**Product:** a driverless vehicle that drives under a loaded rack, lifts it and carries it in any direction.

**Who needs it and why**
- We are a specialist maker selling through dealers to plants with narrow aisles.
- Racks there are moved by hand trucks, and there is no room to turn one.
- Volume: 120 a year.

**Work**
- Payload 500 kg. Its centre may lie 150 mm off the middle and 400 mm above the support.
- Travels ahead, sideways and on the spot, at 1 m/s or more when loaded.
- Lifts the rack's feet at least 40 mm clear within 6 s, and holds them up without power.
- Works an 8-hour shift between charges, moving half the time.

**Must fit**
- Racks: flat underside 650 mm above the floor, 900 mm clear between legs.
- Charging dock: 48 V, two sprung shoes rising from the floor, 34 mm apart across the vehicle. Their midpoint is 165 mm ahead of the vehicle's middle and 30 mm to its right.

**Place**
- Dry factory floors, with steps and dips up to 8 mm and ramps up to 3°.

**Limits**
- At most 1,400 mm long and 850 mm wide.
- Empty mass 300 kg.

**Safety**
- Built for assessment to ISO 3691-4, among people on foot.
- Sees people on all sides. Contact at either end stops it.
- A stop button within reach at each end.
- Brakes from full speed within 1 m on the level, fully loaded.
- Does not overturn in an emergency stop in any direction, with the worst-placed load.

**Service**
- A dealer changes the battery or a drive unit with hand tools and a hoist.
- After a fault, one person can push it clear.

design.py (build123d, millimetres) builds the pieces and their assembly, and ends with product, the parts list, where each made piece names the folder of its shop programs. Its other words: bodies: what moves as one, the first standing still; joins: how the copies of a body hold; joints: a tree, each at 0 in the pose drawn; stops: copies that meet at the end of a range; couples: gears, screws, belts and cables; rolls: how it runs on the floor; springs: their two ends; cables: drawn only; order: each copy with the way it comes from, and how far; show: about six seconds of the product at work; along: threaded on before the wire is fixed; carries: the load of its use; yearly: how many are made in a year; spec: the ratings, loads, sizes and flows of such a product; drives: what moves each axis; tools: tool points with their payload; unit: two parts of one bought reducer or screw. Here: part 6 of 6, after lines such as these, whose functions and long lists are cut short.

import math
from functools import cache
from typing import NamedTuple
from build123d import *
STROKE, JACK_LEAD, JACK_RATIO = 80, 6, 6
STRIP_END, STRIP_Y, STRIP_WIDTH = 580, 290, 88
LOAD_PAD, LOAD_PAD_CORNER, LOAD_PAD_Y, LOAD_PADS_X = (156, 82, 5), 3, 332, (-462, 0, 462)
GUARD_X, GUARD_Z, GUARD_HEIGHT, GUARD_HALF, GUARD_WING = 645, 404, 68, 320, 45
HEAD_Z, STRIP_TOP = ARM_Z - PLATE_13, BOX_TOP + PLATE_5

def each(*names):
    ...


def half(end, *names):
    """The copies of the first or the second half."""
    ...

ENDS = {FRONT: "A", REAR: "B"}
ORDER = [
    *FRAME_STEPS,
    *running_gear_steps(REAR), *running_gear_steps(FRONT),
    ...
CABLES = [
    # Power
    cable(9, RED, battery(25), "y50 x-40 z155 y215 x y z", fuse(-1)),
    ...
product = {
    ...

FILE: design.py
    "drives": [
        # 1.27 N m x 20 x 0.9; 0.637 N m x 122.5 x 0.9; 2.39 N m x 18 x 0.21 on a lead of 6; the motors give three times that for a moment
        # No stronger brake may be fitted: in a sideways stop it would overturn a rack whose centre lies 150 off the middle
        *({"joint": f"wheel {letter}", "by": half(end, "Wheel motor stator", "Wheel motor rotor"), "rated": 22.9, "peak": 68, "speed": 900, "brake": True} for end, letter in ENDS.items()),
        *({"joint": f"steering {letter}", "by": half(end, "Steering motor stator", "Steering motor rotor"), "rated": 70, "peak": 200, "speed": 147} for end, letter in ENDS.items()),
        # The lift's drive is set to stop at its rated force, and the jack is good for 25 kN
        {"joint": "lift", "by": ["Lift motor stator-1", "Lift motor rotor-1"], "rated": 9400, "peak": 25000, "speed": 16.7, "brake": True},
    ],
    # The load's centre may lie 150 off the middle and 400 above the pads; the guide bushes then bear 2.3 MPa in a braked stop
    "tools": [{"on": "Head plate-1", "at": [0, 0, STRIP_TOP + LOAD_PAD[2]], "payload_kg": 500}],
    "carries": [{"on": each("Load pad"), "newtons": 4905}],
    "cables": CABLES,
    "order": ORDER,
    "show": [
        {"move": {"roll": 500}, "seconds": 1.3},
        {"move": {"lift": STROKE}, "seconds": 1.6},
        {"light": True, "seconds": 0.3},
        {"move": {"steering A": 90, "steering B": 90, "castor swivel A": 90, "castor swivel B": 90}, "seconds": 0.9},
        {"move": {"steering A": 0, "steering B": 0, "castor swivel A": 0, "castor swivel B": 0}, "seconds": 0.7},
        {"move": {"roll": 1000}, "seconds": 1.2},
        {"move": {"lift": 0}, "seconds": 1},
    ],
    "spec": {"grams": 300000, "volts": 48, "run_hours": 8, "size": [2 * GUARD_X + 10, 2 * (STRIP_Y + STRIP_WIDTH), STRIP_TOP + LOAD_PAD[2]]},
}
